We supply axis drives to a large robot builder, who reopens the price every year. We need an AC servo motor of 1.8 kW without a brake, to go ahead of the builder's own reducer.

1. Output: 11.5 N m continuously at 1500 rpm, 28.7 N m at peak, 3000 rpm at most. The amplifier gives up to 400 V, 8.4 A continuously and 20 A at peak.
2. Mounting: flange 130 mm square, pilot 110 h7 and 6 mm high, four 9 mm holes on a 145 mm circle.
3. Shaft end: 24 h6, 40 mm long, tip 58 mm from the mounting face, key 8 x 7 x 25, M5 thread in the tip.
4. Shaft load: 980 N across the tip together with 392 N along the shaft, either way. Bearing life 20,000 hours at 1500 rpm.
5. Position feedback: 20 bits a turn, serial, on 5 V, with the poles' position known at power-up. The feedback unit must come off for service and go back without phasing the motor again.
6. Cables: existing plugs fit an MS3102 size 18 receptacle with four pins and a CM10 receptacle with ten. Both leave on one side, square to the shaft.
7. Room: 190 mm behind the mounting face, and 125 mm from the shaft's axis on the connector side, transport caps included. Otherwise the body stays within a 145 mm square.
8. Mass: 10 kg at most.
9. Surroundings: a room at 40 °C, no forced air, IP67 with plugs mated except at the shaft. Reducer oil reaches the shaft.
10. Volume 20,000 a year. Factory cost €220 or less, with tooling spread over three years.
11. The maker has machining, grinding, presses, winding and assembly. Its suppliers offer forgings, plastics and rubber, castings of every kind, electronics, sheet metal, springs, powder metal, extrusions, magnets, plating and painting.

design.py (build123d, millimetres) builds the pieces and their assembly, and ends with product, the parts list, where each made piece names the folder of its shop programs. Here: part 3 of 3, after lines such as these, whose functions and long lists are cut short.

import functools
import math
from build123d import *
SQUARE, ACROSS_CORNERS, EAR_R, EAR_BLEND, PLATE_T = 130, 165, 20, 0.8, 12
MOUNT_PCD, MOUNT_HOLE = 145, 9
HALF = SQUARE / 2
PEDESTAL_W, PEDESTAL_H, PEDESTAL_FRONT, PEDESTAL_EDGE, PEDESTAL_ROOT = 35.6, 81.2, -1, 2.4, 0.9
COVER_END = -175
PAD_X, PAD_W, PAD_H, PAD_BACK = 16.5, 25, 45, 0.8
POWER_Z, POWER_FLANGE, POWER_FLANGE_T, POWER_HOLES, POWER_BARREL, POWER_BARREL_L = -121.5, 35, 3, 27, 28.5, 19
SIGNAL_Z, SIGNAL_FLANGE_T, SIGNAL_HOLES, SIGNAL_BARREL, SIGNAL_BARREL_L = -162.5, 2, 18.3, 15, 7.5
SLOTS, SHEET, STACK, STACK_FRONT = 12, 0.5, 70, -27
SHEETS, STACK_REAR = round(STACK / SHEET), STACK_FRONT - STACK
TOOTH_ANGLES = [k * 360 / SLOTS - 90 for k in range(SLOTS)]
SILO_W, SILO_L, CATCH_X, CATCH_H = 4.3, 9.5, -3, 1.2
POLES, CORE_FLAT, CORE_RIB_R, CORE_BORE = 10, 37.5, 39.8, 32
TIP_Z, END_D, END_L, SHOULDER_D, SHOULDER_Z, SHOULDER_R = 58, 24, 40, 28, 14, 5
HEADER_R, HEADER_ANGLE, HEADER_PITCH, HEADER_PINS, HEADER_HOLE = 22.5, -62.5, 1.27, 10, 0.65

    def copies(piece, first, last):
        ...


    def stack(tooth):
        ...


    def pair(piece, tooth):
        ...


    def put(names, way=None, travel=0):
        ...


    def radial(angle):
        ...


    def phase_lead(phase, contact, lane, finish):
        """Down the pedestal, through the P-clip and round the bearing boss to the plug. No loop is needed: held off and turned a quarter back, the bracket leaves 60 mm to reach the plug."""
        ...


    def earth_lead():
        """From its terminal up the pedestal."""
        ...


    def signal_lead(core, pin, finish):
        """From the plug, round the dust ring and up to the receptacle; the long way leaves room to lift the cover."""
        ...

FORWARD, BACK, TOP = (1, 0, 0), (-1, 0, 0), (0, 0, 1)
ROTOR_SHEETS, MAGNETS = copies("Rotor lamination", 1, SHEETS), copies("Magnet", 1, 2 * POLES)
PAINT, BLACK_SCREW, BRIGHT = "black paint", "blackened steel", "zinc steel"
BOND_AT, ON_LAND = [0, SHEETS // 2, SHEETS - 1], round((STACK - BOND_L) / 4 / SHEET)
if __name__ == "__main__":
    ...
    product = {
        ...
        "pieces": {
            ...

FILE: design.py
            "Power cap": {"bought": "soft vinyl dust cap 28 x 19, for a barrel of 28.5", "material": "soft PVC", "finish": "black plastic", "grams": 4.5, "flexible": True},
            "Signal cap": {"bought": "soft vinyl dust cap 14.6 x 7.5, for a barrel of 15", "material": "soft PVC", "finish": "black plastic", "grams": 1.1, "flexible": True},
            "Rating label": {"bought": "self-adhesive polyester rating label 36 x 26", "material": "PET", "finish": "white plastic", "grams": 0.3},
            "Label film": {"bought": "self-adhesive clear polyester cover film 41 x 33", "material": "PET", "finish": "clear", "grams": 0.2},
            "Earth terminal": {"bought": "uninsulated crimp ring terminal M4, 1.5-2.5 mm2", "material": "copper, tinned", "finish": "tin", "grams": 0.7},
            "Earth washer": {"bought": "spring lock washer M4, DIN 127 B, 4.1 x 7.6 x 0.9", "material": "zinc steel", "finish": BRIGHT, "grams": 0.2},
            "Power washer": {"bought": "small washer ISO 7092, 3.2 x 6 x 0.5", "material": "zinc steel", "finish": BRIGHT, "grams": 0.08},
            "Power spring washer": {"bought": "spring lock washer M3, DIN 127 B, 3.1 x 6.2 x 0.8", "material": "zinc steel", "finish": BRIGHT, "grams": 0.1},
            "Clamp washer": {"bought": "ISO7089 M4", "finish": BRIGHT},
            # screws without a spring washer go in with medium thread-locker; the M6 screws take 4.5 N m
            "Frame screw": {"bought": "ISO4762 M6x25", "finish": BLACK_SCREW},
            "Cover screw": {"bought": "ISO4762 M3x10", "finish": BLACK_SCREW},
            "Encoder screw": {"bought": "ISO4762 M3x12", "finish": BLACK_SCREW},
            "Retainer screw": {"bought": "ISO10642 M3x10", "finish": BLACK_SCREW},
            "Power screw": {"bought": "ISO7045 M3x12", "finish": BRIGHT},
            "Signal screw": {"bought": "ISO7045 M2.5x8", "finish": BRIGHT},
            "Board screw": {"bought": "ISO7045 M2.5x14", "finish": BRIGHT},
            "Detector screw": {"bought": "ISO7045 M2x6", "finish": BRIGHT},
            "Earth screw": {"bought": "ISO7045 M4x8", "finish": BRIGHT},
            "Clamp screw": {"bought": "ISO7045 M4x10", "finish": BRIGHT},
        },
        "bodies": {
            "stator": [],
            # the slider also shifts a few hundredths across the dogs in each turn
            "rotor": ["Shaft-1", "Key-1", *ROTOR_SHEETS, "Balance plate-1", "Balance plate-2", *MAGNETS, "Magnet tape-1", "Bearing circlip-1", "Core circlip-1",
                      "Front bearing inner ring-1", "Rear bearing inner ring-1", "Coupling hub-1", "Coupling slider-1", "Coupling hub-2", "Encoder shaft-1", "Code disc-1",
                      "Encoder bearing inner ring-1", "Encoder bearing inner ring-2"],
            "power cap": ["Power cap-1"],
            "signal cap": ["Signal cap-1"],
        },
        "joins": [
            # The sheets carry a bonding varnish and are baked into stacks. Epoxy holds the rotor's stack on the shaft. The stator's stacks are dovetailed into a ring,
            # which the shrunk frame presses shut and round on its two lands. Between them each stack is bonded to the frame with a filled one-part epoxy (180 C, 1 W/m K),
            # which carries torque and heat at any load. Each joint runs over every sheet that it touches, and only some are listed
            *[[a, b, "glue"] for sheets in (*map(stack, range(SLOTS)), ROTOR_SHEETS) for a, b in zip(sheets, sheets[1:])],
            *[[stack(tooth)[k], stack((tooth + 1) % SLOTS)[k], "press"] for tooth in range(SLOTS) for k in BOND_AT],
            *[[stack(tooth)[ON_LAND], "Frame-1", "press"] for tooth in range(0, SLOTS, 3)],
            *[[stack(tooth)[SHEETS // 2], "Frame-1", "glue"] for tooth in range(SLOTS)],
            *[[f"Phase separator-{tooth + 1}", pair("Slot liner", tooth)[0], "glue"] for tooth in range(SLOTS)],  # by the winding's varnish
            *[[ROTOR_SHEETS[k], "Shaft-1", "glue"] for k in BOND_AT],
            *[[f"Coil-{tooth + 1}", "Wiring ring-1", "solder"] for tooth in range(SLOTS)],
            *[[pair("Insulator", tooth)[1], "Ring carrier-1", "glue"] for tooth in range(SLOTS)],
            ["Wiring ring-1", "Ring carrier-1", "glue"], *[[pin, "Wiring ring-1", "solder"] for pin in copies("Phase pin", 1, 3)], ["Phase plug-1", "Phase socket-1", "snap"],
            ["Balance plate-1", ROTOR_SHEETS[0], "glue"], ["Balance plate-2", ROTOR_SHEETS[-1], "glue"],
            *[[name, "Magnet tape-1", "glue"] for name in MAGNETS],
            *[[name, ROTOR_SHEETS[(1 + 2 * (k // POLES)) * SHEETS // 4], "glue"] for k, name in enumerate(MAGNETS)],
            ["Front bearing inner ring-1", "Shaft-1", "press"], ["Rear bearing inner ring-1", "Shaft-1", "press"], ["Coupling hub-1", "Shaft-1", "glue"],
            ["Bearing circlip-1", "Shaft-1", "snap"], ["Core circlip-1", "Shaft-1", "snap"], ["Key-1", "Shaft-1", "press"],
            ["Shaft seal-1", "Front flange-1", "press"], ["Rating label-1", "Frame-1", "glue"], ["Label film-1", "Frame-1", "glue"],
            *[[f"Encoder bearing inner ring-{k}", "Encoder shaft-1", "glue"] for k in (1, 2)],
            *[[f"Encoder bearing outer ring-{k}", "Encoder housing-1", "glue"] for k in (1, 2)],
            ["Coupling hub-2", "Encoder shaft-1", "glue"], ["Code disc-1", "Encoder shaft-1", "glue"],
            *[[pin, board, "solder"] for piece, board in (("Stacking pin", "Detector board-1"), ("Stacking contact", "Main board-1")) for pin in copies(piece, 1, HEADER_PINS)],
            ["Photodiode array-1", "Detector board-1", "solder"], ["Emitter-1", "Main board-1", "solder"], ["Harness socket-1", "Main board-1", "solder"],
            ["Harness plug-1", "Harness socket-1", "press"],  # the plug also latches
        ],
        "joints": [
            {"name": "shaft", "type": "hinge", "on": "stator", "moves": "rotor", "at": [0, 0, HALF], "axis": FORWARD},
            {"name": "power cap", "type": "slide", "on": "stator", "moves": "power cap", "at": [POWER_Z, 0, HALF + PEDESTAL_H], "axis": TOP, "range": [0, 30], "loose": True},
            {"name": "signal cap", "type": "slide", "on": "stator", "moves": "signal cap", "at": [SIGNAL_Z, PAD_X, HALF + PAD_H], "axis": TOP, "range": [0, 30], "loose": True},
        ],
        # The phase order U, V, W turns the shaft counterclockwise as the load sees it.
        "drives": [{"joint": "shaft", "by": ["Coil-1", "Magnet-1"], "rated": 11.5, "peak": 28.7, "speed": 18000, "brake": False}],
        "tools": [{"on": "Shaft-1", "at": [TIP_Z, 0, HALF], "payload_kg": 100}],  # the rating is a force of 980 N across the shaft's end, not a mass
        # Power rail: three phases from the amplifier, up to 400 V, 8.4 A, 20 A peak, on pins A, B, C of the power receptacle;
        #   FEP leads of 1.5 mm2 (600 V, 200 C) carry U, V, W through the P-clip to the phase plug, and the wiring ring joins the twelve coils in star. Pin D is earth, led to its own screw in the rear bracket.
        # Encoder rail: 5 V, 0.15 A from the amplifier on pins 4 and 9 of the signal receptacle, serial data on 1 and 2, frame on 10; five wires
        #   reach the main board's socket. That board regulates the emitter's light, and makes 3.3 V for itself and, through the stacking header, for the detector.
        #   At power-up the disc's U, V, W tracks and the offset stored in the main board tell the amplifier where the poles stand.
        #   At rated load in a room of 40 C the bracket reaches 95 C. The encoder's own 0.5 W leave through it, 8 K warmer, so all its chips are of 125 C grade.
        # There is no brake or fan. Fuses, overload protection and the stop circuit (safe torque-off) are the amplifier's.
        "cables": [
            phase_lead("U", 0, -90, "red plastic"), phase_lead("V", 3, 30, "white plastic"), phase_lead("W", 2, 150, "blue plastic"), earth_lead(),
            *[signal_lead(core, pin, f"{colour} plastic") for core, (pin, colour) in enumerate(((10, "green"), (9, "black"), (2, "white"), (1, "blue"), (4, "red")))],
        ],
        "order": [
            *[{"group": f"tooth {tooth + 1}", "steps": [
                put(stack(tooth)[0]), *[put(name, FORWARD, 5) for name in stack(tooth)[1:]],
                *[put(name, way, 10) for name, way in zip(pair("Insulator", tooth), (FORWARD, BACK))],
                *[put(name, radial(angle + side), 20) for name, side in zip(pair("Slot liner", tooth), (90, -90))],
                {"put": [f"Coil-{tooth + 1}"], "in_place": "wound"},
            ]} for tooth, angle in enumerate(TOOTH_ANGLES)],
            # With their liners' lips folded, the teeth are pressed into each other's dovetails round a mandrel; then a separator is pushed into each slot.
            {"group": "wound core", "steps": [put("@tooth 1"), *[put(f"@tooth {tooth + 1}", BACK, 104) for tooth in range(1, SLOTS)], put(copies("Phase separator", 1, SLOTS), BACK, 104)]},
            {"group": "ring", "steps": [put("Wiring ring-1"), put(["Phase socket-1", *copies("Phase pin", 1, 3)], BACK, 10), put("Ring carrier-1", FORWARD, 10)]},
            # Epoxy is spread in the hot frame's band and on the core's back. A fixture, keyed to a notch and to the frame's screw holes, lowers the core onto its step and centres it
            # for an hour's cure at 150 C. Cold again, it is held on a mandrel in the stator's bore, with the coils covered, and both ends of the frame are finished.
            # The ring goes on with its socket at the underside; it is soldered, and the winding is varnished.
            {"group": "wound frame", "steps": [put("Frame-1"), put("@wound core", BACK, 100), put("@ring", BACK, 15)]},
            {"group": "rotor core", "steps": [put(ROTOR_SHEETS[0]), *[put(name, BACK, 5) for name in ROTOR_SHEETS[1:]]]},

            {"group": "rotor", "steps": [
                put("Shaft-1"), *[put(name, BACK, 119) for name in ("Balance plate-1", "@rotor core", "Balance plate-2", "Core circlip-1")],
                *[put(name, radial(k * 360 / POLES), 10) for k, name in enumerate(MAGNETS)],
                {"put": ["Magnet tape-1"], "in_place": "wound"},
                put(["Rear bearing inner ring-1", "Rear bearing outer ring-1"], BACK, 25), put("Coupling hub-1", BACK, 10),
            ]},
            # Both receptacles are wired on the bench; their plugs pass through the bores of pedestal and pad.
            {"group": "bracket", "steps": [
                put("Rear bracket-1"), put("Power gasket-1", TOP, 5), put(["Power receptacle-1", "Power insert-1", *copies("Power contact", 1, 4)], TOP, 20),
                *[put(copies(piece, 1, 4), TOP, 35) for piece in ("Power washer", "Power spring washer", "Power screw")],
                *[put(name, FORWARD, 45) for name in ("Earth terminal-1", "Earth washer-1", "Earth screw-1", "Lead clamp-1", "Clamp washer-1", "Clamp screw-1", "Wave washer-1")], put("Rear O-ring-1", FORWARD, 10),
            ]},
            {"group": "cover", "steps": [
                put("Encoder cover-1"), put("Signal gasket-1", TOP, 5), put(["Signal receptacle-1", "Signal insert-1", *copies("Signal contact", 1, 10)], TOP, 15), put(copies("Signal screw", 1, 4), TOP, 30),
            ]},
            {"group": "detector", "steps": [put("Detector board-1"), put("Photodiode array-1", BACK, 10), put(["Stacking header-1", *copies("Stacking pin", 1, HEADER_PINS)], BACK, 10)]},
            {"group": "electronics", "steps": [put("Main board-1"), put("Harness socket-1", BACK, 10), put(["Stacking socket-1", *copies("Stacking contact", 1, HEADER_PINS)], FORWARD, 10), put("Emitter-1", BACK, 10)]},
            # The shaft stands on its disc seat, and both bearings slide on with retaining compound (180 C). While it cures, a V-block lines up the outer rings,
            # and a weight of 20 N on the front inner ring closes the pair's preload of 10 N against the shoulder.
            {"group": "encoder spindle", "steps": [put("Encoder shaft-1"), *[put([f"Encoder bearing inner ring-{k}", f"Encoder bearing outer ring-{k}"], FORWARD, 20) for k in (2, 1)]]},
            {"group": "encoder", "steps": [
                put("Encoder housing-1"), put("@encoder spindle", BACK, 25), put("Coupling hub-2", FORWARD, 10), put("@detector", BACK, 10),
                # Under a microscope the disc is pushed until its centring ring runs true within 0.003, and its adhesive is cured by UV light.
                put("Code disc-1", BACK, 10),
                # With the disc turning under a fixture's lamp, the detector is shifted to the largest sine and cosine; then its screws, beside the disc, are tightened and locked.
                put(copies("Detector screw", 1, 2), BACK, 12),
                put("Dust ring-1", BACK, 15), put("@electronics", BACK, 10), put(copies("Board screw", 1, 3), BACK, 20),
            ]},
            put("Front flange-1"), put(["Front bearing inner ring-1", "Front bearing outer ring-1"], BACK, 25), put("Bearing retainer-1", BACK, 10), put(copies("Retainer screw", 1, 4), BACK, 15),
            put("Front O-ring-1", BACK, 10), put("@rotor", BACK, 90), put("Bearing circlip-1", FORWARD, 70), put("Shaft seal-1", FORWARD, 70),
            put("@wound frame", BACK, 134), put(copies("Frame screw", 1, 4), FORWARD, 40),
            put(["Phase plug-1", *copies("Phase contact", 1, 3)], radial(0), SILO_L + 1), put("@bracket", BACK, 50), put(copies("Frame screw", 5, 8), BACK, 30),
            put("Coupling slider-1", BACK, 20), put("@encoder", BACK, 20), put(copies("Encoder screw", 1, 4), BACK, 30),
            put("Cover O-ring-1", BACK, 30), put("Harness plug-1", radial(180), 8), put("@cover", BACK, 30), put(copies("Cover screw", 1, 4), BACK, 35),
            # Phasing: the test stand turns the closed motor against a master encoder. It writes the angle from the index to the zero of U's voltage, and the disc's remaining
            # error, into the main board's memory. Housing and coupling fit one way only, so the offset holds within 2 electrical degrees when the encoder is refitted.
            put("Key-1", TOP, 10), put("Rating label-1", TOP, 5), put("Label film-1", TOP, 5), put(["Power cap-1", "Signal cap-1"], TOP, 25),
        ],
        "show": [
            {"move": {"power cap": 30, "signal cap": 30}, "seconds": 0.8},
            {"move": {"shaft": 90}, "seconds": 0.6}, {"move": {"shaft": 180}, "seconds": 0.6},
            {"move": {"shaft": 1440}, "seconds": 2.5, "steady": True}, {"move": {"shaft": 720}, "seconds": 1.5},
        ],
        "carries": [{"on": ["Shaft-1"], "newtons": 980}],
        "stands": False, "mounted": ["Front flange-1"],
        "spec": {"size": [TIP_Z - COVER_END, SQUARE, None], "grams": 8900, "volts": 400, "watts": 1800, "ip": 67,  # with its plugs mated, and except at the shaft
                 "mates": [["Front flange-1", f"PCD {MOUNT_PCD}"], ["Shaft-1", "M5"]],
                 "loads": [{"on": "Shaft-1", "newtons": 392, "way": BACK, "at": [TIP_Z, 0, HALF]}, {"joint": "shaft", "newton_metres": 28.7}]},
    }
